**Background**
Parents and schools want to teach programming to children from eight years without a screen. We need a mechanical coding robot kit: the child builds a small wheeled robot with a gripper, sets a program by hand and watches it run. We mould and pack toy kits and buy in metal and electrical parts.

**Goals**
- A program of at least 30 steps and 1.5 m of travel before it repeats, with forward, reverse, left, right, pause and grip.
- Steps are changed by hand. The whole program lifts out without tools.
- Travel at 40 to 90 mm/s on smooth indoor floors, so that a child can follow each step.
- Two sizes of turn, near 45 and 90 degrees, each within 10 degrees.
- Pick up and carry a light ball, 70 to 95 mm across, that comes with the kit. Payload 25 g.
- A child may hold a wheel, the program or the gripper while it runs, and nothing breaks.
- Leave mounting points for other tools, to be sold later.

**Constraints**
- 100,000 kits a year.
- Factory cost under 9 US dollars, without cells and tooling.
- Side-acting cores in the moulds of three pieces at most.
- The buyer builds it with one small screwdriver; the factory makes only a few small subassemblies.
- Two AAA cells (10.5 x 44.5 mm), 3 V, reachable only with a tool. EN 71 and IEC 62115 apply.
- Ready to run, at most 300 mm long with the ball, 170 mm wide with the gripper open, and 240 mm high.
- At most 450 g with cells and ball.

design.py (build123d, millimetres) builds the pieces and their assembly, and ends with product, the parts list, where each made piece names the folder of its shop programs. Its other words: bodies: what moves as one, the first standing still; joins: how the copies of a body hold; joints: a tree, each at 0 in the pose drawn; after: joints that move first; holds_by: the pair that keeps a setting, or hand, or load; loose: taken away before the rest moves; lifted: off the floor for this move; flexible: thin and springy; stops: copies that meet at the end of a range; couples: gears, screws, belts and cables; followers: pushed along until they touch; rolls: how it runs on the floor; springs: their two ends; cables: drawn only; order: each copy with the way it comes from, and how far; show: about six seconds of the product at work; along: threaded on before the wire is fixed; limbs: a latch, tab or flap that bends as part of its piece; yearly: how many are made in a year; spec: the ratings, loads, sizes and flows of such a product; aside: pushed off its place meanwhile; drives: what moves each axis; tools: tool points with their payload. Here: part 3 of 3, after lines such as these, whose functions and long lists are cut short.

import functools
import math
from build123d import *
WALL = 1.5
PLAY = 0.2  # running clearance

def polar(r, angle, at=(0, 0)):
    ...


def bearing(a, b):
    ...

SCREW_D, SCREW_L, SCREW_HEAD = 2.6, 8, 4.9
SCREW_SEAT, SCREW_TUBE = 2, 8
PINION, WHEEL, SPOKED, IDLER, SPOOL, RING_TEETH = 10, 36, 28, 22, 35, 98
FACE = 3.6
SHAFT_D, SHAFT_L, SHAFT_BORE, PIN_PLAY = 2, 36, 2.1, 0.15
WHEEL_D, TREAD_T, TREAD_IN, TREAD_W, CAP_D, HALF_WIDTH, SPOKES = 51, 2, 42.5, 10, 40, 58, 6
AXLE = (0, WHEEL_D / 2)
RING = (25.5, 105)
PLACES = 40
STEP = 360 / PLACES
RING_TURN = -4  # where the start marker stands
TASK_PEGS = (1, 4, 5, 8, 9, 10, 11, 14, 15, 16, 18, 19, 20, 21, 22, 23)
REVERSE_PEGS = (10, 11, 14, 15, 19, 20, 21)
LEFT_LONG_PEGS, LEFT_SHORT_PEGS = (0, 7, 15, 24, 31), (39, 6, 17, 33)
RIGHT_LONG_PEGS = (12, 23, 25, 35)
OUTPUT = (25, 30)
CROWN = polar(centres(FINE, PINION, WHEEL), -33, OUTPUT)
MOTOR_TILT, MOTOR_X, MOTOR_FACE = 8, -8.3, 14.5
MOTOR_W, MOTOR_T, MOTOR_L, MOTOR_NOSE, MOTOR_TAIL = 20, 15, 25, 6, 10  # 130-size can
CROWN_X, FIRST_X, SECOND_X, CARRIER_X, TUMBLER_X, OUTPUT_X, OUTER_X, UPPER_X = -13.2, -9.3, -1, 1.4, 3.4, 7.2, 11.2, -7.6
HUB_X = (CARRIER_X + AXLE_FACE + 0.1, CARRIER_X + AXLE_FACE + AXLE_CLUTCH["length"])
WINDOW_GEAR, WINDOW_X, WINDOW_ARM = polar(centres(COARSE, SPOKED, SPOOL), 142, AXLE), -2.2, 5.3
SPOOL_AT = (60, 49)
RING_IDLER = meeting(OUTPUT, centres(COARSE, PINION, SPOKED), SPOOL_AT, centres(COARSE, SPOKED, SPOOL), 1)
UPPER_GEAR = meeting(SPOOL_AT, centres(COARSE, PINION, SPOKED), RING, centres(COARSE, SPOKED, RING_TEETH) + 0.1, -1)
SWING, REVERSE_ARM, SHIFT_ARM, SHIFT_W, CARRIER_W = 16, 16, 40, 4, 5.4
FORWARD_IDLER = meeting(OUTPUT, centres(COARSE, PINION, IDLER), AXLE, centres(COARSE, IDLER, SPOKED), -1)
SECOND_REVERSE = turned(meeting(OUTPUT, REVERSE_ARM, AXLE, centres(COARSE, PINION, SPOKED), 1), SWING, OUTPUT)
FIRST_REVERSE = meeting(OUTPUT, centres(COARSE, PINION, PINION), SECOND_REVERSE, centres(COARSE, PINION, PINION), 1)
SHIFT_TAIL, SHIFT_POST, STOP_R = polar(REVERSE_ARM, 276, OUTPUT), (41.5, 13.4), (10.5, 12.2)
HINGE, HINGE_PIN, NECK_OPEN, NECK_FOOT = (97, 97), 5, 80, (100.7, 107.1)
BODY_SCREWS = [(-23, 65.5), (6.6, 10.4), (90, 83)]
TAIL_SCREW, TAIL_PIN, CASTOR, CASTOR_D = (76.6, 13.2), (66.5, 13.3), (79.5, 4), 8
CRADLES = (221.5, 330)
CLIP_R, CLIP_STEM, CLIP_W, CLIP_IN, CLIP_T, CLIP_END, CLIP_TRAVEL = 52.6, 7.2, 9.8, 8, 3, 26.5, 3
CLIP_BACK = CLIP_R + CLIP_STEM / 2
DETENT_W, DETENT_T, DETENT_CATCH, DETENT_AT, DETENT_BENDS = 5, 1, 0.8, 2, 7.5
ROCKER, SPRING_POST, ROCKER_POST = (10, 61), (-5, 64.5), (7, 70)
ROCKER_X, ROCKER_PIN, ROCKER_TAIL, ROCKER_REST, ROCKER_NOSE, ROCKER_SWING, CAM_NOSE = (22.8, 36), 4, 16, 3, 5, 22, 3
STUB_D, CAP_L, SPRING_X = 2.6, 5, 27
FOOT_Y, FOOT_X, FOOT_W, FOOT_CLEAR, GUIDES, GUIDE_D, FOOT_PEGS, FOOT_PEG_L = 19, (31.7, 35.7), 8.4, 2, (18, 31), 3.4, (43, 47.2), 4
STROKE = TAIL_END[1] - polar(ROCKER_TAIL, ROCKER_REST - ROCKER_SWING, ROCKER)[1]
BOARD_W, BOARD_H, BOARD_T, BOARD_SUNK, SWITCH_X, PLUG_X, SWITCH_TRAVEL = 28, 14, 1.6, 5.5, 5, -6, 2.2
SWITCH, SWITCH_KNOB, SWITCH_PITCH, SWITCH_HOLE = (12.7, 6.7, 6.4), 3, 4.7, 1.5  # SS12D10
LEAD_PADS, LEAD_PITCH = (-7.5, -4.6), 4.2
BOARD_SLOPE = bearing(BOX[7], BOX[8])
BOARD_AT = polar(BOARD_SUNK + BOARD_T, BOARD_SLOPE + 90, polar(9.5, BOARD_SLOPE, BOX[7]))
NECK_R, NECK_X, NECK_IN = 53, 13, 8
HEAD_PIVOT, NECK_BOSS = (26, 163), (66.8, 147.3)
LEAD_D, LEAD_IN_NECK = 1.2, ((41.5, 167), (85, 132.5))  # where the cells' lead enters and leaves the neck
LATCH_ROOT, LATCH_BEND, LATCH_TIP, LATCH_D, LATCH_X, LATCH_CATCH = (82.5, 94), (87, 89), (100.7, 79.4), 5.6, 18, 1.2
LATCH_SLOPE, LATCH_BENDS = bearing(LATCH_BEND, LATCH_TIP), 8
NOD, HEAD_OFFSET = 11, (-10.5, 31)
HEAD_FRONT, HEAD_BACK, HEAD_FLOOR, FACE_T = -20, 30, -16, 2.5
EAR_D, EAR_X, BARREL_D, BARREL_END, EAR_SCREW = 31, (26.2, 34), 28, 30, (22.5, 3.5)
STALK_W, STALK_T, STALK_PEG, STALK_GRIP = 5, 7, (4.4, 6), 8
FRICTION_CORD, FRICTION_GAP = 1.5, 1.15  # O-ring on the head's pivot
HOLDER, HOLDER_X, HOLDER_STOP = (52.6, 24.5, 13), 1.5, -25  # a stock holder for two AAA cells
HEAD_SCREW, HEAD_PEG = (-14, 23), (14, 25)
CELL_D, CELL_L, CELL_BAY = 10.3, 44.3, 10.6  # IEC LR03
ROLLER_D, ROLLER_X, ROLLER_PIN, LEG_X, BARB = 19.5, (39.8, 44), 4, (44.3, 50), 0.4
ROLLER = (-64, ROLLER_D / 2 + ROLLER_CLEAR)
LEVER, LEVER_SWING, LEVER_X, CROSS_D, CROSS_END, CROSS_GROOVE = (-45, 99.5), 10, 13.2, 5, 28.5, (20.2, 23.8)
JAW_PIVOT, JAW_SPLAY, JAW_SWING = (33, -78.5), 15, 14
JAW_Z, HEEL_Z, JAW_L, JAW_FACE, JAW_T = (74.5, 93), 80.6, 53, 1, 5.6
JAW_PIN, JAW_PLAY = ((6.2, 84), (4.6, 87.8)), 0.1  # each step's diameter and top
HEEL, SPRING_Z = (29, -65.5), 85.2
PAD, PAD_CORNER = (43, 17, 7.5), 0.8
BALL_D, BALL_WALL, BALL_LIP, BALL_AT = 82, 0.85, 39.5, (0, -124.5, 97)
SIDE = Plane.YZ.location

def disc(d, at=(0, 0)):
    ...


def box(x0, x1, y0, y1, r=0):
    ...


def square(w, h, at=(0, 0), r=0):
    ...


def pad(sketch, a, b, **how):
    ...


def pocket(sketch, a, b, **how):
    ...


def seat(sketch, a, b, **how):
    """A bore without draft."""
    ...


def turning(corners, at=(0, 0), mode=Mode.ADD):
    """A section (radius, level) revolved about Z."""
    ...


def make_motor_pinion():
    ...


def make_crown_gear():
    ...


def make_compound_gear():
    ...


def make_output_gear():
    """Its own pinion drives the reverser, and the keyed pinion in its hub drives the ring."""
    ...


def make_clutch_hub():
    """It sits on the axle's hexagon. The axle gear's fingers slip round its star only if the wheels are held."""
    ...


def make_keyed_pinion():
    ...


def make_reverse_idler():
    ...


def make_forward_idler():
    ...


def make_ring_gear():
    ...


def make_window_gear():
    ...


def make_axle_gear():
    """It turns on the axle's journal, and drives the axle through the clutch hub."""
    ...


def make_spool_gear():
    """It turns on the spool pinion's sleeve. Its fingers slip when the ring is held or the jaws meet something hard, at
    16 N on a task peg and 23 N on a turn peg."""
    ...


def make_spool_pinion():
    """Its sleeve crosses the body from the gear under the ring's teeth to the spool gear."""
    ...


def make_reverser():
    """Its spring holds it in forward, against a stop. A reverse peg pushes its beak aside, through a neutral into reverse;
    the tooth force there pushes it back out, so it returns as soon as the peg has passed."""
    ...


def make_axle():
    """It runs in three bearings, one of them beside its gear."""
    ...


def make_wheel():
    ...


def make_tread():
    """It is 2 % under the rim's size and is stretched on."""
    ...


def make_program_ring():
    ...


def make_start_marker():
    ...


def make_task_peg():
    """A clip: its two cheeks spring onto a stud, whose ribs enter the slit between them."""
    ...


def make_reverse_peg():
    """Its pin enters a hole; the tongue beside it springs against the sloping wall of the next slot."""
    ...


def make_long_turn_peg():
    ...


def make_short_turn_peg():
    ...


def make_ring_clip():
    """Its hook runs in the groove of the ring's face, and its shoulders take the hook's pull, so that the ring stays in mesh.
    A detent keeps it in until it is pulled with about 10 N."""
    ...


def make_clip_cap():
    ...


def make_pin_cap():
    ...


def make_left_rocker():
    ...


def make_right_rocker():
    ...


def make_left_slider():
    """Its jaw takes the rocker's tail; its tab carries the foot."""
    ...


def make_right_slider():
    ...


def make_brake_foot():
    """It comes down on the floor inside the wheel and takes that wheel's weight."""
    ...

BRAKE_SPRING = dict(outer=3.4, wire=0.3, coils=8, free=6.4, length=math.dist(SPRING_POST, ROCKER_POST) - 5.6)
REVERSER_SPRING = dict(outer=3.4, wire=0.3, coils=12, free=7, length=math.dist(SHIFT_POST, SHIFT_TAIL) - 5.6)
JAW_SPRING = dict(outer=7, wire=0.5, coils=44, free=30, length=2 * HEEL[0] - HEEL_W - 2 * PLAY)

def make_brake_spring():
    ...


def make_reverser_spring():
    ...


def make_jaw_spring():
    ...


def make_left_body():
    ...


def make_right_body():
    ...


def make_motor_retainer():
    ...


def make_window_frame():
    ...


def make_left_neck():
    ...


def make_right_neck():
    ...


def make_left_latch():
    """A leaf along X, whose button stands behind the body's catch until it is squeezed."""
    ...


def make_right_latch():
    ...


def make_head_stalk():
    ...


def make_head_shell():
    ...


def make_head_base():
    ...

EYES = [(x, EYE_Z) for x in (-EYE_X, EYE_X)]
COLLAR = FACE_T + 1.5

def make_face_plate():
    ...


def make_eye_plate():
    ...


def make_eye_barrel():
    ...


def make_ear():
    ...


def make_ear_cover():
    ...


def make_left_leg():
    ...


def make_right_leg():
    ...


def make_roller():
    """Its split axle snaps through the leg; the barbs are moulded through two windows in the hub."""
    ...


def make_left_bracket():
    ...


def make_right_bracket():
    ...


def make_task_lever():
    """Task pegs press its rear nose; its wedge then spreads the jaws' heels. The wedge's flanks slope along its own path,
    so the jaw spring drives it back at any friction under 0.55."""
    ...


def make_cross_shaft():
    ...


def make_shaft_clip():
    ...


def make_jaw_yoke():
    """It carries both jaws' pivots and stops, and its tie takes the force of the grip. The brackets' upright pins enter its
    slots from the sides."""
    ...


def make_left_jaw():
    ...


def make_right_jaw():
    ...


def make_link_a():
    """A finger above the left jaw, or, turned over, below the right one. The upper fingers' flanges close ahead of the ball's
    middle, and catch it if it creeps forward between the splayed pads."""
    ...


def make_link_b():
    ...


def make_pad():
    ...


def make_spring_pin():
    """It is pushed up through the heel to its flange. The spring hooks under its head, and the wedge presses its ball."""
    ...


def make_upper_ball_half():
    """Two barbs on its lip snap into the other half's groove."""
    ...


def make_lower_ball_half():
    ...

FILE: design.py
# Board and bought parts


def make_board():
    with BuildPart() as part:
        pad(square(BOARD_W, BOARD_H), 0, BOARD_T)
        pocket([disc(SWITCH_HOLE, (SWITCH_X + k * SWITCH_PITCH, 0)) for k in (-1, 0, 1)], 0, BOARD_T)
    return part.part


def make_switch():
    with BuildPart() as part:
        pad(square(*SWITCH[:2]), 0, SWITCH[2], draft=0)
        pocket(square(SWITCH_KNOB + SWITCH_TRAVEL, SWITCH_KNOB + PLAY), SWITCH[2], SWITCH[2] - 2.2)
    return part.part


def make_switch_knob():
    with BuildPart() as part:
        pad(square(SWITCH_KNOB, SWITCH_KNOB), SWITCH[2] - 2.2, SWITCH[2] + 3, draft=0)
    return part.part


def make_socket():  # JST PH, two ways
    with BuildPart() as part:
        pad(square(5.9, 4.5), 0, 6, draft=0)
        seat(square(4.9, 3.3) + box(-0.6, 0.6, 0, 3), 6, 1.2)
    return part.part


def make_plug():
    with BuildPart() as part:
        pad(square(4.92, 3.32) + box(-0.5, 0.5, 0, 2.2), 1.2, 6, draft=0)
        pad(square(5.8, 4.5), 6, 8)
    return part.part


def make_motor():
    with BuildPart() as part:
        pad(disc(MOTOR_W) & square(MOTOR_W, MOTOR_T), -MOTOR_L, 0, draft=0)
        pad(disc(MOTOR_NOSE), 0, 1.6)
        pad(disc(MOTOR_TAIL), -MOTOR_L, -MOTOR_L - 2)
        seat(disc(SHAFT_D + 0.05), 1.6, -MOTOR_L)
        seat(disc(12.4), -4, -MOTOR_L + 6)
    return part.part


def make_rotor():
    with BuildPart() as part:
        pad(disc(SHAFT_D), -MOTOR_L + 0.1, 9.5, draft=0)
        pad(disc(12), -MOTOR_L + 6.1, -4.1, draft=0)
    return part.part


CELL_Y = CELL_BAY / 2 + 0.2


def make_cell_holder():
    length, width, height = HOLDER
    with BuildPart() as part:
        pad(square(width, height), -length / 2, length / 2, on=Plane.YZ, draft=0)
        for y in (-CELL_Y, CELL_Y):
            seat(disc(CELL_BAY, (y, 0.2)) + box(y - CELL_BAY / 2, y + CELL_BAY / 2, 0.2, height), -CELL_L / 2, CELL_L / 2, on=Plane.YZ)
    return part.part


def make_cell():
    with BuildPart() as part:
        turning([(0, 0), (CELL_D / 2, 0, 0.4), (CELL_D / 2, CELL_L - 1.2, 0.4), (1.85, CELL_L - 1.2), (1.85, CELL_L), (0, CELL_L)])
    return part.part


def make_screw():
    with BuildPart() as part:
        turning([(0, -SCREW_L), (0.25, -SCREW_L), (SCREW_D / 2, 2.1 - SCREW_L), (SCREW_D / 2, 0), (SCREW_HEAD / 2, 0), (SCREW_HEAD / 2, 1.2), (1.65, 2.1), (0, 2.1)])
        pocket(square(2.8, 0.6) + square(0.6, 2.8), 2.1, 0.9)
    return part.part


def make_shaft():
    with BuildPart() as part:
        pad(disc(SHAFT_D), 0, SHAFT_L, draft=0)
        chamfer(part.edges().filter_by(GeomType.CIRCLE), 0.2)
    return part.part


def make_friction_ring():
    with BuildPart() as part:
        Torus((SCREW_TUBE + FRICTION_CORD) / 2, FRICTION_CORD / 2)
    return part.part


def make_castor_ball():
    with BuildPart() as part:
        Sphere(CASTOR_D / 2)
    return part.part


# Places


def side(x, at=(0, 0), turn=0):
    """At that level and place of the side view, Z toward the left; at a negative level it keeps pointing left."""
    return SIDE * Pos(*at, x) * Rot(0, 0, turn)


def outward(hand, x, at=(0, 0), turn=0):
    """On the left (1) or right (-1), Z pointing away from the middle."""
    return side(hand * x, at, turn) * Rot(90 - 90 * hand, 0, 0)


def meshing(a, teeth_a, turn_a, b, teeth_b):
    """How gear b stands when its teeth lie between those of gear a."""
    line, pitch = bearing(a, b), 360 / teeth_b
    return (line + 180 + pitch / 2 - (turn_a - line) * teeth_a / teeth_b + pitch / 2) % pitch - pitch / 2


UPPER_TURN = meshing(RING, RING_TEETH, RING_TURN, UPPER_GEAR, SPOKED)
SPOOL_TURN = meshing(UPPER_GEAR, SPOKED, UPPER_TURN, SPOOL_AT, PINION)
RING_IDLER_TURN = meshing(SPOOL_AT, SPOOL, SPOOL_TURN, RING_IDLER, SPOKED)
OUTPUT_TURN = meshing(RING_IDLER, SPOKED, RING_IDLER_TURN, OUTPUT, PINION)
FORWARD_TURN = meshing(OUTPUT, PINION, OUTPUT_TURN, FORWARD_IDLER, IDLER)
AXLE_TURN = meshing(FORWARD_IDLER, IDLER, FORWARD_TURN, AXLE, SPOKED)
WINDOW_TURN = meshing(AXLE, SPOKED, AXLE_TURN, WINDOW_GEAR, SPOOL)
FIRST_REVERSE_TURN = meshing(OUTPUT, PINION, OUTPUT_TURN, FIRST_REVERSE, PINION)
SECOND_REVERSE_TURN = meshing(FIRST_REVERSE, PINION, FIRST_REVERSE_TURN, SECOND_REVERSE, PINION)
SECOND_TURN = meshing(OUTPUT, WHEEL, OUTPUT_TURN, CROWN, PINION)
FIRST_TURN = meshing(CROWN, WHEEL, SECOND_TURN, OUTPUT, PINION)
CROWN_TURN = meshing(OUTPUT, WHEEL, FIRST_TURN, CROWN, PINION)
MOTOR_TURN = 90 - WHEEL / PINION * (CROWN_TURN + 180 / WHEEL - MOTOR_TILT)

HANDS = (1, -1)
MOTOR = Plane((MOTOR_X, *polar(MOTOR_FACE, MOTOR_TILT, CROWN)), x_dir=(0, *polar(1, MOTOR_TILT + 90)), z_dir=(0, *polar(-1, MOTOR_TILT))).location
BOARD = Plane((0, *BOARD_AT), x_dir=(1, 0, 0), z_dir=(0, *polar(1, BOARD_SLOPE - 90))).location
HEAD = Pos(0, *HEAD_PIVOT) * Rot(NOD, 0, 0) * Pos(0, *HEAD_OFFSET)
FACE_AT = HEAD * Pos(0, HEAD_FRONT, 0) * Plane.XZ.location
BALL = Plane(BALL_AT, z_dir=(-0.72, 0, 0.69)).location
LATCH = side(0, LATCH_BEND, LATCH_SLOPE)
JAWS = {hand: Pos(hand * JAW_PIVOT[0], JAW_PIVOT[1]) * Rot(0, 0, hand * JAW_SPLAY - 90) for hand in HANDS}
CLIPS = [(hand, angle) for hand in HANDS for angle in CRADLES]
CAPPED = [(ROCKER_X[1] + PLAY, ROCKER), (SPRING_X + 1, SPRING_POST), *((FOOT_X[1] + PLAY, (FOOT_Y, z)) for z in GUIDES), (SPRING_X + 1, ROCKER_POST)]


def on_ring(place, hand=1):
    return outward(hand, 0, RING, RING_TURN + place * STEP)


def hooked(x, a, b):
    """Where a small spring's body begins, between two posts."""
    return Plane((x, *polar(2.8, bearing(a, b), a)), z_dir=(0, *polar(1, bearing(a, b)))).location


BRAKE_SPRINGS = {hand: hooked(hand * SPRING_X, SPRING_POST, ROCKER_POST) for hand in HANDS}
SHIFT_SPRING = hooked(TUMBLER_X + FACE / 2, SHIFT_POST, SHIFT_TAIL)


def point(place, x=0, y=0, z=0):
    return [round(v, 3) for v in (place * Pos(x, y, z)).position]


def heading(place, x, y, z):
    return [round(a - b, 4) for a, b in zip(point(place, x, y, z), point(place))]


if __name__ == "__main__":
    screw, shaft, cap, clip, clip_cap = make_screw(), make_shaft(), make_pin_cap(), make_ring_clip(), make_clip_cap()
    compound, ring_gear, reverse_idler = make_compound_gear(), make_ring_gear(), make_reverse_idler()
    wheel, tread, foot, brake_spring, roller = make_wheel(), make_tread(), make_brake_foot(), make_brake_spring(), make_roller()
    task_peg, reverse_peg, long_peg, short_peg = make_task_peg(), make_reverse_peg(), make_long_turn_peg(), make_short_turn_peg()
    barrel, cell, shaft_clip, sponge, spring_pin = make_eye_barrel(), make_cell(), make_shaft_clip(), make_pad(), make_spring_pin()
    assembly = Compound(children=[
        SIDE * make_right_body(),  # Right body-1
        SIDE * make_left_body(),  # Left body-1
        SIDE * make_motor_retainer(),  # Motor retainer-1
        SIDE * make_window_frame(),  # Window frame-1
        side(0, CASTOR) * make_castor_ball(),  # Castor ball-1
        MOTOR * make_motor(),  # Motor-1
        MOTOR * make_rotor(),  # Rotor-1
        MOTOR * Pos(0, 0, 4) * Rot(0, 0, MOTOR_TURN) * make_motor_pinion(),  # Motor pinion-1
        *[side(-SHAFT_L / 2, at) * shaft for at in (CROWN, OUTPUT)],  # Gear shaft
        side(CROWN_X, CROWN, CROWN_TURN) * make_crown_gear(),  # Crown gear-1
        side(FIRST_X, OUTPUT, FIRST_TURN) * compound,  # Compound gear-1

        side(SECOND_X, CROWN, SECOND_TURN) * compound,  # Compound gear-2
        side(OUTPUT_X, OUTPUT, OUTPUT_TURN) * make_output_gear(),  # Output gear-1
        outward(-1, -OUTER_X - FACE, OUTPUT, OUTPUT_TURN) * make_keyed_pinion(),  # Keyed pinion-1
        side(CARRIER_X, OUTPUT) * make_reverser(),  # Reverser-1
        SHIFT_SPRING * make_reverser_spring(),  # Reverser spring-1
        side(TUMBLER_X, FORWARD_IDLER, FORWARD_TURN) * make_forward_idler(),  # Forward idler-1
        side(TUMBLER_X, FIRST_REVERSE, FIRST_REVERSE_TURN) * reverse_idler,  # Reverse idler-1
        side(TUMBLER_X, SECOND_REVERSE, SECOND_REVERSE_TURN) * reverse_idler,  # Reverse idler-2
        side(0, AXLE, AXLE_TURN) * make_axle(),  # Axle-1
        side(CARRIER_X, AXLE, AXLE_TURN) * make_axle_gear(),  # Axle gear-1
        side(HUB_X[0], AXLE, AXLE_TURN) * make_clutch_hub(),  # Clutch hub-1
        side(WINDOW_X, WINDOW_GEAR, WINDOW_TURN) * make_window_gear(),  # Window gear-1
        side(OUTER_X, RING_IDLER, RING_IDLER_TURN) * ring_gear,  # Ring gear-1
        side(UPPER_X, UPPER_GEAR, UPPER_TURN) * ring_gear,  # Ring gear-2
        side(UPPER_X, SPOOL_AT, SPOOL_TURN) * make_spool_pinion(),  # Spool pinion-1
        side(OUTER_X, SPOOL_AT, SPOOL_TURN) * make_spool_gear(),  # Spool gear-1
        *[outward(hand, TREAD_IN, AXLE, AXLE_TURN) * wheel for hand in HANDS],  # Wheel
        *[outward(hand, TREAD_IN, AXLE) * tread for hand in HANDS],  # Tread
        BOARD * make_board(),  # Board-1
        BOARD * Pos(SWITCH_X, 0, BOARD_T) * make_switch(),  # Switch-1
        BOARD * Pos(SWITCH_X + SWITCH_TRAVEL / 2, 0, BOARD_T) * make_switch_knob(),  # Switch knob-1
        BOARD * Pos(PLUG_X, 0, BOARD_T) * make_socket(),  # Socket-1
        BOARD * Pos(PLUG_X, 0, BOARD_T) * make_plug(),  # Plug-1
        on_ring(0) * make_program_ring(),  # Program ring-1
        on_ring(0) * make_start_marker(),  # Start marker-1
        *[on_ring(k) * task_peg for k in TASK_PEGS],  # Task peg
        *[on_ring(k) * reverse_peg for k in REVERSE_PEGS],  # Reverse peg
        *[on_ring(k + 0.5) * long_peg for k in LEFT_LONG_PEGS],  # Long turn peg
        *[on_ring(k + 0.5, -1) * long_peg for k in RIGHT_LONG_PEGS],  # Long turn peg
        *[on_ring(k) * short_peg for k in LEFT_SHORT_PEGS],  # Short turn peg
        *[outward(hand, 0, RING, angle) * clip for hand, angle in CLIPS],  # Ring clip
        *[outward(hand, CLIP_END, polar(CLIP_R, angle, RING)) * clip_cap for hand, angle in CLIPS],  # Clip cap
        *[outward(hand, CLIP_END + WALL, polar(CLIP_R, angle, RING)) * screw for hand, angle in CLIPS],  # Clip screw
        *[side(SCREW_SEAT, at) * screw for at in BODY_SCREWS],  # Body screw
        side(WINDOW_ARM + SCREW_SEAT, WINDOW_GEAR) * screw,  # Body screw-4
        side(SCREW_SEAT, TAIL_SCREW) * screw,  # Body screw-5
        side(0, ROCKER) * make_left_rocker(),  # Left rocker-1
        side(0, ROCKER) * make_right_rocker(),  # Right rocker-1
        SIDE * make_left_slider(),  # Left slider-1
        SIDE * make_right_slider(),  # Right slider-1
        *[side(0, (FOOT_Y, 0)) * Rot(0, 90 - 90 * hand, 0) * foot for hand in HANDS],  # Brake foot
        *[BRAKE_SPRINGS[hand] * brake_spring for hand in HANDS],  # Brake spring
        *[outward(hand, x, at) * cap for hand in HANDS for x, at in CAPPED],  # Pin cap
        *[JAWS[hand] * Pos(0, 0, JAW_PIN[-1][1]) * cap for hand in HANDS],  # Pin cap
        SIDE * make_left_neck(),  # Left neck-1
        SIDE * make_right_neck(),  # Right neck-1
        *[side(SCREW_SEAT, at) * screw for at in (HEAD_PIVOT, NECK_BOSS, NECK_FOOT)],  # Neck screw
        LATCH * make_left_latch(),  # Left latch-1
        LATCH * make_right_latch(),  # Right latch-1
        side(0, HEAD_PIVOT, NOD) * make_head_stalk(),  # Head stalk-1
        side((STALK_T + FRICTION_GAP) / 2, HEAD_PIVOT) * make_friction_ring(),  # Friction ring-1
        HEAD * make_head_base(),  # Head base-1
        HEAD * make_head_shell(),  # Head shell-1
        FACE_AT * make_face_plate(),  # Face plate-1
        FACE_AT * Pos(0, 0, -1.7) * make_eye_plate(),  # Eye plate-1
        *[FACE_AT * Pos(*at, COLLAR) * barrel for at in EYES],  # Eye barrel
        HEAD * outward(1, EAR_X[0]) * make_ear_cover(),  # Ear cover-1
        HEAD * outward(-1, EAR_X[0]) * make_ear(),  # Ear-1
        HEAD * outward(1, EAR_X[0] + WALL, EAR_SCREW) * screw,  # Ear screw-1
        HEAD * Pos(*HEAD_SCREW, -SCREW_SEAT) * Rot(180, 0, 0) * screw,  # Head screw-1
        HEAD * Pos(HOLDER_X, 0, 0) * make_cell_holder(),  # Cell holder-1
        *[HEAD * Pos(HOLDER_X, 0, 0) * outward(hand, -CELL_L / 2, (hand * CELL_Y, 0.2)) * cell for hand in HANDS],  # Cell
        SIDE * make_left_leg(),  # Left leg-1
        SIDE * make_right_leg(),  # Right leg-1
        *[outward(hand, ROLLER_X[0], ROLLER) * roller for hand in HANDS],  # Roller
        SIDE * make_left_bracket(),  # Left bracket-1
        SIDE * make_right_bracket(),  # Right bracket-1
        side(0, LEVER) * make_task_lever(),  # Task lever-1
        side(0, LEVER) * make_cross_shaft(),  # Cross shaft-1
        *[side(hand * sum(CROSS_GROOVE) / 2, LEVER) * shaft_clip for hand in HANDS],  # Shaft clip
        Location() * make_jaw_yoke(),  # Jaw yoke-1
        JAWS[1] * make_left_jaw(),  # Left jaw-1
        JAWS[-1] * make_right_jaw(),  # Right jaw-1
        JAWS[1] * Pos(0, 0, JAW_Z[1]) * make_link_a(),  # Link A-1
        JAWS[-1] * Pos(0, 0, JAW_Z[0]) * Rot(180, 0, 0) * make_link_a(),  # Link A-2
        JAWS[1] * Pos(0, 0, JAW_Z[0]) * Rot(180, 0, 0) * make_link_b(),  # Link B-1
        JAWS[-1] * Pos(0, 0, JAW_Z[1]) * make_link_b(),  # Link B-2
        *[JAWS[hand] * Pos(JAW_L - PAD[0] / 2, hand * (JAW_FACE + 0.08), sum(JAW_Z) / 2) * Rot(hand * 89.5, 0, 0) * sponge for hand in HANDS],  # Pad
        *[Pos(hand * HEEL[0], HEEL[1]) * spring_pin for hand in HANDS],  # Spring pin
        side(-JAW_SPRING["length"] / 2, (HEEL[1], SPRING_Z)) * make_jaw_spring(),  # Jaw spring-1
        BALL * make_upper_ball_half(),  # Upper ball half-1
        BALL * Rot(180, 0, 0) * make_lower_ball_half(),  # Lower ball half-1
    ])

TEAL, DARK, GREY, WHITE, ORANGE, YELLOW, BLACK = (f"#{c} plastic" for c in ("10a08c", "3c3c3e", "77777a", "e8e8ea", "e2571f", "f2c40f", "1e1e1e"))
POM = "acetal (POM)"
X, Z = [1, 0, 0], [0, 0, 1]
LEFT, RIGHT, UP, DOWN, AHEAD = [1, 0, 0], [-1, 0, 0], [0, 0, 1], [0, 0, -1], [0, -1, 0]
MOULDED = {
    ("ABS", TEAL): ["Left body", "Right body", "Motor retainer", "Head shell", "Start marker"],
    ("ABS", DARK): ["Left neck", "Right neck", "Head stalk", "Head base", "Eye plate", "Left slider", "Right slider", "Brake foot", "Left leg", "Right leg", "Left bracket", "Right bracket", "Cross shaft", "Left rocker", "Right rocker"],
    ("ABS", GREY): ["Window frame", "Face plate"],
    ("ABS", WHITE): ["Wheel", "Ear", "Ear cover", "Task lever", "Left jaw", "Right jaw", "Link A", "Link B"],
    ("ABS", ORANGE): ["Eye barrel", "Clip cap"],
    (POM, ORANGE): ["Output gear", "Axle gear", "Window gear", "Spool gear", "Task peg", "Reverse peg", "Long turn peg", "Short turn peg", "Left latch", "Right latch", "Roller", "Shaft clip", "Spring pin"],
    ("ABS", YELLOW): ["Program ring"],
    (POM, YELLOW): ["Compound gear"],
    (POM, WHITE): ["Motor pinion", "Pin cap", "Ring clip"],
    (POM, BLACK): ["Crown gear", "Keyed pinion", "Axle"],
    (POM, DARK): ["Reverser", "Jaw yoke"],
    ("PA6", BLACK): ["Reverse idler", "Ring gear", "Clutch hub", "Spool pinion"],
    ("PA6", ORANGE): ["Forward idler"],
    ("TPE", ORANGE): ["Tread"],
}
MOTOR_NAME, SWITCH_NAME = "DC motor 130 size 3 V 11500 rpm 1.4 mN m", "slide switch SS12D10 SPDT 3 A"


def copies(name, first, last=None):
    return [f"{name}-{k}" for k in (range(first, last + 1) if last else range(1, first + 1))]


def hinge(name, at, on="frame", x=0, **more):
    return {"name": name, "type": "hinge", "on": on, "moves": name, "at": [x, *at], "axis": X, **more}


def gears(follows, drive, ratio, follower, driver, **more):
    return {"follows": follows, "drive": drive, "ratio": ratio, "between": [follower, driver], **more}


def put(names, way=None, travel=40, **more):
    return {"put": [names] if isinstance(names, str) else names, **({"from": list(way), "travel": travel} if way else {}), **more}


def group(name, *steps):
    return {"group": name, "steps": list(steps)}


def radial(place):
    return [0, *polar(1, RING_TURN + place * STEP)]


def lead(hand, finish):
    """From the cell holder through a loop that lets it be drawn out, inside the neck, and through the slot in the body's horn to the plug."""
    x, (inlet, outlet) = hand * LEAD_D / 2, LEAD_IN_NECK
    loop = [(-22, HOLDER[1] / 2, 0, (0, 1, 0)), (-16, 16, 0, (1, 0, 0)), (12, 16, 0, (1, 0, 0)), (16.5, 18, 3, (0, 0.3, 1)), (10, 20.5, 8, (-1, 0, 0)), (0, 23.5, 1.5, (0, 1, -1))]
    head = [("head", point(HEAD, u + x, y, z + x), heading(HEAD, *way)) for u, y, z, way in loop]
    head += [("head", point(HEAD, x, y, z), heading(HEAD, 0, *polar(1, way))) for y, z, way in ((HEAD_BACK - 2, -LEAD_D / 2, 0), (HEAD_BACK + 0.5, -LEAD_D / 2, 0), (HEAD_BACK + 5, -9, -100))]
    neck = [("neck", [x, *at], [0, *polar(1, way)]) for at, way in ((inlet, -85), ((50, 158.2), -20), ((69, 153), -30), (outlet, -85), ((106, 108), -80))]
    body = [("frame", [u, *at], [0, *polar(1, way)]) for u, at, way in ((x, (105, 89), -105), (PLUG_X / 2 + hand, (94.5, 66), -100), (PLUG_X + hand, (90.5, 57.5), 180))]
    return {"d": LEAD_D, "finish": finish, "through": [*head, *neck, *body, ("frame", point(BOARD, PLUG_X + hand, 0, BOARD_T + 8), heading(BOARD, 0, 0, -1))]}


def motor_lead(hand, finish):
    """From the board, behind the ring's gears and round the lip of the motor's pocket."""
    x, lane = LEAD_PADS[0] + hand * LEAD_PITCH / 2, UPPER_X - 3 + hand * LEAD_D / 2
    terminal = polar(9.6, MOTOR_TILT + 90, polar(MOTOR_FACE + MOTOR_L - 3, MOTOR_TILT, CROWN))
    way = [([lane, *at], [0, *polar(1, slope)]) for at, slope in (((71, 61), -115), ((66, 47.5), -90))]
    return {"d": 1.1, "finish": finish, "through": [("frame", *stop) for stop in ((point(BOARD, x, LEAD_PADS[1], 0), heading(BOARD, 0, 0, -1)), *way, ([MOTOR_X + hand * LEAD_PITCH / 2, *terminal], DOWN))]}


LEFT_TURN_PEGS = copies("Long turn peg", len(LEFT_LONG_PEGS)) + copies("Short turn peg", len(LEFT_SHORT_PEGS))
RIGHT_TURN_PEGS = copies("Long turn peg", len(LEFT_LONG_PEGS) + 1, len(LEFT_LONG_PEGS) + len(RIGHT_LONG_PEGS))
TASK_COPIES, REVERSE_COPIES = copies("Task peg", len(TASK_PEGS)), copies("Reverse peg", len(REVERSE_PEGS))
PEGS = [*TASK_COPIES, *REVERSE_COPIES, *LEFT_TURN_PEGS, *RIGHT_TURN_PEGS]
SIDES = ((1, "Left", "left", 1), (-1, "Right", "right", 2))
LINKS = {1: ("Link A-1", "Link B-1"), -1: ("Link B-2", "Link A-2")}
REDUCTION = WHEEL / PINION

product = {
    "name": "Mechanical coding robot, gripper build",
    "yearly": 100000,
    "pieces": {
        **{name: {"folder": name.lower().replace(" ", "_"), "material": material, "finish": finish, **({"flexible": True} if name.endswith(" peg") else {})} for (material, finish), names in MOULDED.items() for name in names},
        "Upper ball half": {"folder": "upper_ball_half", "material": "PP", "finish": "clear #7cc8e6"},
        "Lower ball half": {"folder": "lower_ball_half", "material": "PP", "finish": "clear #7cc8e6"},
        "Pad": {"folder": "pad", "material": "foam", "finish": "dark grey foam"},
        **{f"{name} spring": {"folder": f"{name.lower()}_spring", "material": "stainless steel 304", "finish": "stainless steel"} for name in ("Brake", "Reverser", "Jaw")},
        "Board": {"folder": "board", "material": "FR4", "finish": "#1f6f3a plastic"},
        "Motor": {"bought": MOTOR_NAME, "material": "steel", "finish": "zinc steel", "grams": 13},
        "Rotor": {"bought": MOTOR_NAME, "material": "steel", "finish": "steel", "grams": 6},
        "Switch": {"bought": SWITCH_NAME, "material": "steel", "finish": "zinc steel", "grams": 1.1},
        "Switch knob": {"bought": SWITCH_NAME, "material": "PA6", "finish": BLACK, "grams": 0.1},
        "Socket": {"bought": "JST PH socket B2B-PH-K 2 A", "material": "PA6", "finish": WHITE, "grams": 0.2},
        "Plug": {"bought": "JST PH plug PHR-2 2 A", "material": "PA6", "finish": WHITE, "grams": 0.2},
        "Cell holder": {"bought": "battery holder for 2 AAA cells, 3 V, with recessed plus contacts, a resettable fuse 0.75 A and leads", "material": "PP", "finish": BLACK, "grams": 6},
        "Cell": {"bought": "CELL AAA"},
        "Gear shaft": {"bought": f"ISO2338 {SHAFT_D}x{SHAFT_L}"},
        "Friction ring": {"bought": f"ORING {SCREW_TUBE}x{FRICTION_CORD}"},
        "Castor ball": {"bought": f"BALL {CASTOR_D}"},
        **{name: {"bought": f"TAPPING {SCREW_D}x{SCREW_L}"} for name in ("Clip screw", "Body screw", "Neck screw", "Head screw", "Ear screw")},
    },
    "bodies": {
        "frame": ["Right body-1", "Left body-1"],
        "axle": ["Axle-1", "Clutch hub-1", "Axle gear-1", *copies("Wheel", 2), *copies("Tread", 2)],  # one body until the clutch slips
        "rotor": ["Rotor-1", "Motor pinion-1"],
        "crown gear": ["Crown gear-1"],
        "first compound": ["Compound gear-1"],
        "second compound": ["Compound gear-2"],
        "output gear": ["Output gear-1", "Keyed pinion-1"],
        "reverser": ["Reverser-1"],
        "forward idler": ["Forward idler-1"],
        "first reverse idler": ["Reverse idler-1"],
        "second reverse idler": ["Reverse idler-2"],
        "window gear": ["Window gear-1"],
        "ring idler": ["Ring gear-1"],
        "spool gear": ["Spool pinion-1", "Spool gear-1"],  # one body until the clutch slips
        "upper gear": ["Ring gear-2"],
        "ring": ["Program ring-1", "Start marker-1", *PEGS],
        **{f"clip {k}": [f"Ring clip-{k}", f"Clip cap-{k}", f"Clip screw-{k}"] for k in (1, 2, 3, 4)},
        **{f"{low} rocker": [f"{name} rocker-1", f"Pin cap-{5 * k}"] for _, name, low, k in SIDES},
        **{f"{low} brake": [f"{name} slider-1", f"Brake foot-{k}"] for _, name, low, k in SIDES},
        **{f"{low} roller": [f"Roller-{k}"] for _, _, low, k in SIDES},
        "task lever": ["Task lever-1"],
        **{f"{low} jaw": [f"{name} jaw-1", *LINKS[hand], f"Pad-{k}", f"Spring pin-{k}"] for hand, name, low, k in SIDES},
        "neck": ["Left neck-1", "Right neck-1", "Left latch-1", "Right latch-1", "Friction ring-1", *copies("Neck screw", 3)],
        "head": ["Head stalk-1", "Head base-1", "Head shell-1", "Face plate-1", "Eye plate-1", *copies("Eye barrel", 2), "Ear-1", "Ear cover-1", "Ear screw-1", "Head screw-1", "Cell holder-1", *copies("Cell", 2)],
        "switch": ["Switch knob-1"],
        "castor": ["Castor ball-1"],
        "ball": ["Upper ball half-1", "Lower ball half-1"],
    },
    "joins": [
        *[[name, "Right body-1", "press"] for name in copies("Gear shaft", 2)],
        ["Motor pinion-1", "Rotor-1", "press"],
        ["Keyed pinion-1", "Output gear-1", "press"],
        *[[name, "Axle-1", "press"] for name in ("Clutch hub-1", "Wheel-1", "Wheel-2")],
        ["Start marker-1", "Program ring-1", "press"],
        *[[name, "Program ring-1", "clamp"] for name in PEGS],  # they are clipped on and pulled off by hand
        ["Switch-1", "Board-1", "solder"], ["Socket-1", "Board-1", "solder"], ["Plug-1", "Socket-1", "press"],
        ["Head stalk-1", "Head base-1", "press"], ["Head shell-1", "Head base-1", "press"], ["Ear-1", "Head shell-1", "press"],
        ["Upper ball half-1", "Lower ball half-1", "snap"],
        *[join for hand, name, _, k in SIDES for join in (
            [f"Tread-{k}", f"Wheel-{k}", "press"], [f"{name} slider-1", f"Brake foot-{k}", "press"], [f"{name} latch-1", f"{name} neck-1", "press"],
            *[[cap_name, f"{name} body-1", "press"] for cap_name in copies("Pin cap", 5 * k - 4, 5 * k - 1)], [f"Pin cap-{5 * k}", f"{name} rocker-1", "press"],
            [f"Eye barrel-{k}", "Eye plate-1", "snap"], [f"{name} leg-1", f"{name} body-1", "press"], [f"{name} bracket-1", f"{name} body-1", "press"],
            [f"Shaft clip-{k}", "Cross shaft-1", "snap"], [f"Pin cap-{10 + k}", "Jaw yoke-1", "press"],
            [f"Roller-{k}", f"{name} leg-1", "snap"],
            *[[link, f"{name} jaw-1", "press"] for link in LINKS[hand]], [f"Spring pin-{k}", f"{name} jaw-1", "press"], [f"Pad-{k}", f"{name} jaw-1", "glue"])],
    ],
    "joints": [
        hinge("axle", AXLE),
        {"name": "rotor", "type": "hinge", "on": "frame", "moves": "rotor", "at": point(MOTOR), "axis": heading(MOTOR, 0, 0, 1)},
        hinge("crown gear", CROWN, x=CROWN_X), hinge("first compound", OUTPUT, x=FIRST_X), hinge("second compound", CROWN, x=SECOND_X), hinge("output gear", OUTPUT, x=OUTPUT_X),
        hinge("reverser", OUTPUT, x=CARRIER_X, range=[-SWING, 0]),
        *[hinge(name, at, "reverser", TUMBLER_X) for name, at in (("forward idler", FORWARD_IDLER), ("first reverse idler", FIRST_REVERSE), ("second reverse idler", SECOND_REVERSE))],
        hinge("window gear", WINDOW_GEAR, x=CARRIER_X), hinge("ring idler", RING_IDLER, x=OUTER_X), hinge("spool gear", SPOOL_AT), hinge("upper gear", UPPER_GEAR, x=UPPER_X),
        hinge("ring", RING),
        hinge("castor", CASTOR),  # the ball rolls every way in its socket
        *[{"name": f"clip {k}", "type": "slide", "on": "frame", "moves": f"clip {k}", "at": [hand * 15, *polar(CLIP_R, angle, RING)], "axis": [hand, 0, 0], "range": [0, CLIP_TRAVEL], "after": {f"detent {k}": DETENT_BENDS}, "holds_by": [f"Ring clip-{k}", "Left body-1" if hand > 0 else "Right body-1"]} for k, (hand, angle) in enumerate(CLIPS, 1)],
        hinge("task lever", LEVER, range=[0, LEVER_SWING]),
        *[joint for hand, _, low, _ in SIDES for joint in (
            hinge(f"{low} rocker", ROCKER, x=hand * 30, range=[-ROCKER_SWING, 0]),
            {"name": f"{low} brake", "type": "slide", "on": "frame", "moves": f"{low} brake", "at": [hand * 35, FOOT_Y, GUIDES[1]], "axis": DOWN, "range": [0, STROKE], "lifted": True},  # the foot itself lifts that side
            hinge(f"{low} roller", ROLLER, x=hand * LEG_X[0]),
            {"name": f"{low} jaw", "type": "hinge", "on": "frame", "moves": f"{low} jaw", "at": [hand * JAW_PIVOT[0], JAW_PIVOT[1], 83], "axis": [0, 0, hand], "range": [0, JAW_SWING]})],
        hinge("neck", HINGE, range=[-NECK_OPEN, 0], after={"left latch": LATCH_BENDS, "right latch": LATCH_BENDS}, holds_by=["Left latch-1", "Left body-1"]),
        hinge("head", HEAD_PIVOT, "neck", range=[-NOD, 0], holds_by=["Friction ring-1", "Head stalk-1"]),
        {"name": "switch", "type": "slide", "on": "frame", "moves": "switch", "at": point(BOARD, SWITCH_X, 0, BOARD_T + SWITCH[2] - 1), "axis": RIGHT, "range": [0, SWITCH_TRAVEL], "holds_by": ["Switch knob-1", "Switch-1"]},
        {"name": "ball", "type": "slide", "on": "frame", "moves": "ball", "at": BALL_AT, "axis": UP, "range": [0, 50], "loose": True},  # it is lifted out of the shut jaws, and drops when they open
    ],
    "limbs": [
        *[{"name": f"{low} latch", "of": f"{name} latch-1", "box": [[0, -5, min(0, hand * 25)], [25, 5, max(0, hand * 25)]], "at": point(LATCH, z=hand * (NECK_X + 1.6)), "axis": heading(LATCH, 0, hand, 0), "range": [0, LATCH_BENDS]} for hand, name, low, _ in SIDES],
        *[{"name": f"detent {k}", "of": f"Ring clip-{k}", "box": [[CLIP_R, -DETENT_W, 0], [CLIP_BACK + 2, DETENT_W, CLIP_IN - 0.1]], "at": point(place, CLIP_BACK - DETENT_T / 2, 0, CLIP_IN), "axis": heading(place, 0, 1, 0), "range": [0, DETENT_BENDS]}
          for k, (hand, angle) in enumerate(CLIPS, 1) for place in [outward(hand, 0, RING, angle)]],
    ],
    "couples": [
        gears("forward idler", "axle", -SPOKED / IDLER, "Forward idler-1", "Axle gear-1"),
        gears("output gear", "forward idler", -IDLER / PINION, "Output gear-1", "Forward idler-1"),
        gears("first reverse idler", "output gear", -1, "Reverse idler-1", "Output gear-1"),
        gears("second reverse idler", "first reverse idler", -1, "Reverse idler-2", "Reverse idler-1"),
        gears("window gear", "axle", -SPOKED / SPOOL, "Window gear-1", "Axle gear-1"),
        gears("second compound", "output gear", -REDUCTION, "Compound gear-2", "Output gear-1"),
        gears("first compound", "second compound", -REDUCTION, "Compound gear-1", "Compound gear-2"),
        gears("crown gear", "first compound", -REDUCTION, "Crown gear-1", "Compound gear-1"),
        gears("rotor", "crown gear", -REDUCTION, "Motor pinion-1", "Crown gear-1"),
        gears("ring idler", "output gear", -PINION / SPOKED, "Ring gear-1", "Keyed pinion-1"),
        gears("spool gear", "ring idler", -SPOKED / SPOOL, "Spool gear-1", "Ring gear-1"),
        gears("upper gear", "spool gear", -PINION / SPOKED, "Ring gear-2", "Spool pinion-1"),
        gears("ring", "upper gear", -SPOKED / RING_TEETH, "Program ring-1", "Ring gear-2"),
        *[gears(f"{low} brake", f"{low} rocker", -STROKE / ROCKER_SWING, f"{name} slider-1", f"{name} rocker-1") for _, name, low, _ in SIDES],
    ],
    "followers": [
        {"joint": "left rocker", "between": ["Left rocker-1", *LEFT_TURN_PEGS], "toward": 1},
        {"joint": "right rocker", "between": ["Right rocker-1", *RIGHT_TURN_PEGS], "toward": 1},
        {"joint": "reverser", "between": ["Reverser-1", *REVERSE_COPIES], "toward": 1},
        {"joint": "task lever", "between": ["Task lever-1", *TASK_COPIES], "toward": 1},
        *[{"joint": f"{low} jaw", "between": [f"Spring pin-{k}", "Task lever-1"], "toward": 1} for _, _, low, k in SIDES],
    ],
    "stops": [
        *[{"joint": "reverser", "at": at, "between": ["Reverser-1", "Right body-1"]} for at in (0, -SWING)],
        {"joint": "task lever", "at": LEVER_SWING, "between": ["Task lever-1", "Left bracket-1"]},
        *[{"joint": f"{low} jaw", "at": JAW_SWING, "between": [f"{name} jaw-1", "Jaw yoke-1"]} for _, name, low, _ in SIDES],
        {"joint": "neck", "at": 0, "between": ["Left neck-1", "Left body-1"]},
        {"joint": "neck", "at": -NECK_OPEN, "between": ["Left neck-1", "Left body-1"]},
        *[{"joint": "head", "at": at, "between": ["Head stalk-1", "Left neck-1"]} for at in (0, -NOD)],
    ],
    "springs": [
        *[{"copy": f"Brake spring-{k}", "from": ["frame", point(BRAKE_SPRINGS[hand])], "to": [f"{low} rocker", point(BRAKE_SPRINGS[hand], z=BRAKE_SPRING["length"])]} for hand, _, low, k in SIDES],
        {"copy": "Reverser spring-1", "from": ["frame", point(SHIFT_SPRING)], "to": ["reverser", point(SHIFT_SPRING, z=REVERSER_SPRING["length"])]},
        {"copy": "Jaw spring-1", "from": ["right jaw", [-JAW_SPRING["length"] / 2, HEEL[1], SPRING_Z]], "to": ["left jaw", [JAW_SPRING["length"] / 2, HEEL[1], SPRING_Z]]},
    ],
    "rolls": {"along": AHEAD, "wheels": [["axle", "Tread-1", "Tread-2"], ["left roller", "Roller-1"], ["right roller", "Roller-2"], ["castor", "Castor ball-1"]], "driven_by": "axle"},  # the rollers touch only when it rocks forward
    # 1.4 mN m at 11,500 rpm through 470 : 1 would give 0.29 N m; the axle's clutch passes 0.15, and the treads slip at 0.09.
    "drives": [{"joint": "axle", "by": ["Motor-1", "Rotor-1"], "rated": 0.15, "peak": 0.15, "speed": 147}],
    "tools": [{"on": "Left jaw-1", "at": BALL_AT, "payload_kg": 0.025}],

    # One rail: 3 V from two AAA cells, 0.4 A running, 0.6 A with a clutch slipping and 2 A at the start. The resettable 0.75 A fuse
    # sits at the holder's plus contact, which a reversed cell does not reach. Orange (plus) and blue lead to the plug on the board,
    # where the slide switch, which is also the stop, lies in plus; red and black go on to the motor. There are no sensors.
    "cables": [lead(-1, ORANGE), lead(1, "#1f4fb0 plastic"), motor_lead(1, "#c0281e plastic"), motor_lead(-1, BLACK)],
    "order": [
        put("Right body-1"),
        put(["Ring clip-3", "Ring clip-4"], LEFT), put(["Clip cap-3", "Clip cap-4"], RIGHT, 15), put(["Clip screw-3", "Clip screw-4"], RIGHT, 15),
        put(copies("Gear shaft", 2), LEFT), put("Crown gear-1", LEFT),
        group("motor", put(["Motor-1", "Rotor-1"]), put("Motor pinion-1", heading(MOTOR, 0, 0, 1), 10)), put("@motor", LEFT),
        put("Castor ball-1", LEFT, 20), put("Motor retainer-1", LEFT), put("Body screw-5", LEFT, 25),
        put("Compound gear-1", LEFT), put("Compound gear-2", LEFT), put("Ring gear-2", LEFT), put("Reverser-1", LEFT, 25), put("Reverser spring-1", LEFT, 20),
        group("axle", put("Axle-1"), put("Axle gear-1", LEFT, 55), put("Clutch hub-1", LEFT, 50)), put("@axle", LEFT, 75), put("Window gear-1", LEFT, 35),
        put(["Forward idler-1", "Reverse idler-1"], LEFT, 30), put("Reverse idler-2", LEFT, 30), put("Output gear-1", LEFT, 25), put("Keyed pinion-1", LEFT, 20),
        put("Spool pinion-1", LEFT), put("Spool gear-1", LEFT, 30), put("Ring gear-1", LEFT, 20),
        group("board", put("Board-1"), put(["Switch-1", "Switch knob-1"], heading(BOARD, 0, 0, 1), 8), put("Socket-1", heading(BOARD, 0, 0, 1), 8)), put("@board", LEFT),
        put("Window frame-1", LEFT),
        group("left half", put("Left body-1"), put(["Ring clip-1", "Ring clip-2"], RIGHT), put(["Clip cap-1", "Clip cap-2"], LEFT, 15), put(["Clip screw-1", "Clip screw-2"], LEFT, 15)),
        put("@left half", LEFT, 60), put(copies("Body screw", 4), LEFT, 35),
        *[step for hand, name, low, k in SIDES for way in [[hand, 0, 0]] for step in (
            put(f"{name} rocker-1", way, 30), group(f"{low} brake", put(f"Brake foot-{k}"), put(f"{name} slider-1", way, 15)), put(f"@{low} brake", way, 20),
            put(f"Brake spring-{k}", way, 15), put(copies("Pin cap", 5 * k - 4, 5 * k), way, 10),
            group(f"{low} wheel", put(f"Wheel-{k}"), put(f"Tread-{k}", [-hand, 0, 0], 20)), put(f"@{low} wheel", way, 20))],
        group("ring", put("Program ring-1"), put("Start marker-1", radial(PLACES / 2), 8),
              *[put(name, radial(k), 8) for name, k in zip(TASK_COPIES, TASK_PEGS)],
              *[put(name, LEFT, 12) for name in REVERSE_COPIES + LEFT_TURN_PEGS], *[put(name, RIGHT, 12) for name in RIGHT_TURN_PEGS]),
        {"put": ["@ring"], "path": [[0, -1, 3], [0, 0, 60]], "aside": {f"{part}-{k}": [hand * CLIP_TRAVEL, 0, 0] for k, (hand, _) in enumerate(CLIPS, 1) for part in ("Ring clip", "Clip cap", "Clip screw")}},
        group("head", put("Head base-1"), put("Head stalk-1", heading(HEAD, 0, 0, -1), 12), put("Eye plate-1", heading(HEAD, 0, 0, 1), 35),
              group("cells", put("Cell holder-1"), put(copies("Cell", 2), heading(HEAD, 0, 0, 1), 15)), put("@cells", heading(HEAD, 0, 0, 1), 25),
              put("Head shell-1", heading(HEAD, 0, 0, 1), 25), put("Head screw-1", heading(HEAD, 0, 0, -1), 30),
              put("Face plate-1", heading(HEAD, 0, -1, 0), 20), put(copies("Eye barrel", 2), heading(HEAD, 0, -1, 0), 15), put("Ear-1", RIGHT, 12),
              put("Ear cover-1", LEFT, 12), put("Ear screw-1", LEFT, 15)),
        put("Right neck-1", RIGHT, 30), put("@head", LEFT, 50), group("left neck", put("Left neck-1"), put("Friction ring-1", RIGHT, 10)), put("@left neck", LEFT, 40), put(copies("Neck screw", 3), LEFT, 30),
        put("Left latch-1", LEFT, 15), put("Right latch-1", RIGHT, 15), put("Plug-1", heading(BOARD, 0, 0, 1), 10),
        put("Left bracket-1", LEFT, 25), put("Jaw yoke-1", RIGHT, 15), put("Right bracket-1", RIGHT, 25), {"put": ["Task lever-1"], "path": [[0, -3, 0], [0, 0, 6.5], [0, -2, 2], [0, -6, 6], [0, 0, 40]]}, put("Cross shaft-1", LEFT, 60),
        put(copies("Shaft clip", 2), [0, 1, 0], 10),
        *[step for hand, name, low, k in SIDES for step in (
            group(f"{low} leg", put(f"{name} leg-1"), put(f"Roller-{k}", [-hand, 0, 0], 12)), put(f"@{low} leg", [hand, 0, 0], 10),
            group(f"{low} jaw", put(f"{name} jaw-1"), put(f"Pad-{k}", heading(JAWS[hand], 0, -hand, 0), 10), put(LINKS[hand][0], UP, 10), put(LINKS[hand][1], DOWN, 10), put(f"Spring pin-{k}", DOWN, 15)),
            put(f"@{low} jaw", UP, 30), put(f"Pin cap-{10 + k}", UP, 15))],
        put("Jaw spring-1", UP, 30),
        group("ball", put("Lower ball half-1"), put("Upper ball half-1", heading(BALL, 0, 0, 1), 10)), put("@ball", UP, 50),
    ],
    "show": [{"move": {"head": -NOD}, "seconds": 0.5}, {"move": {"switch": SWITCH_TRAVEL}, "seconds": 0.3}, {"move": {"axle": 900}, "seconds": 6, "steady": True}],
    "spec": {"size": [None, None, 210], "grams": 330, "volts": 3},
}
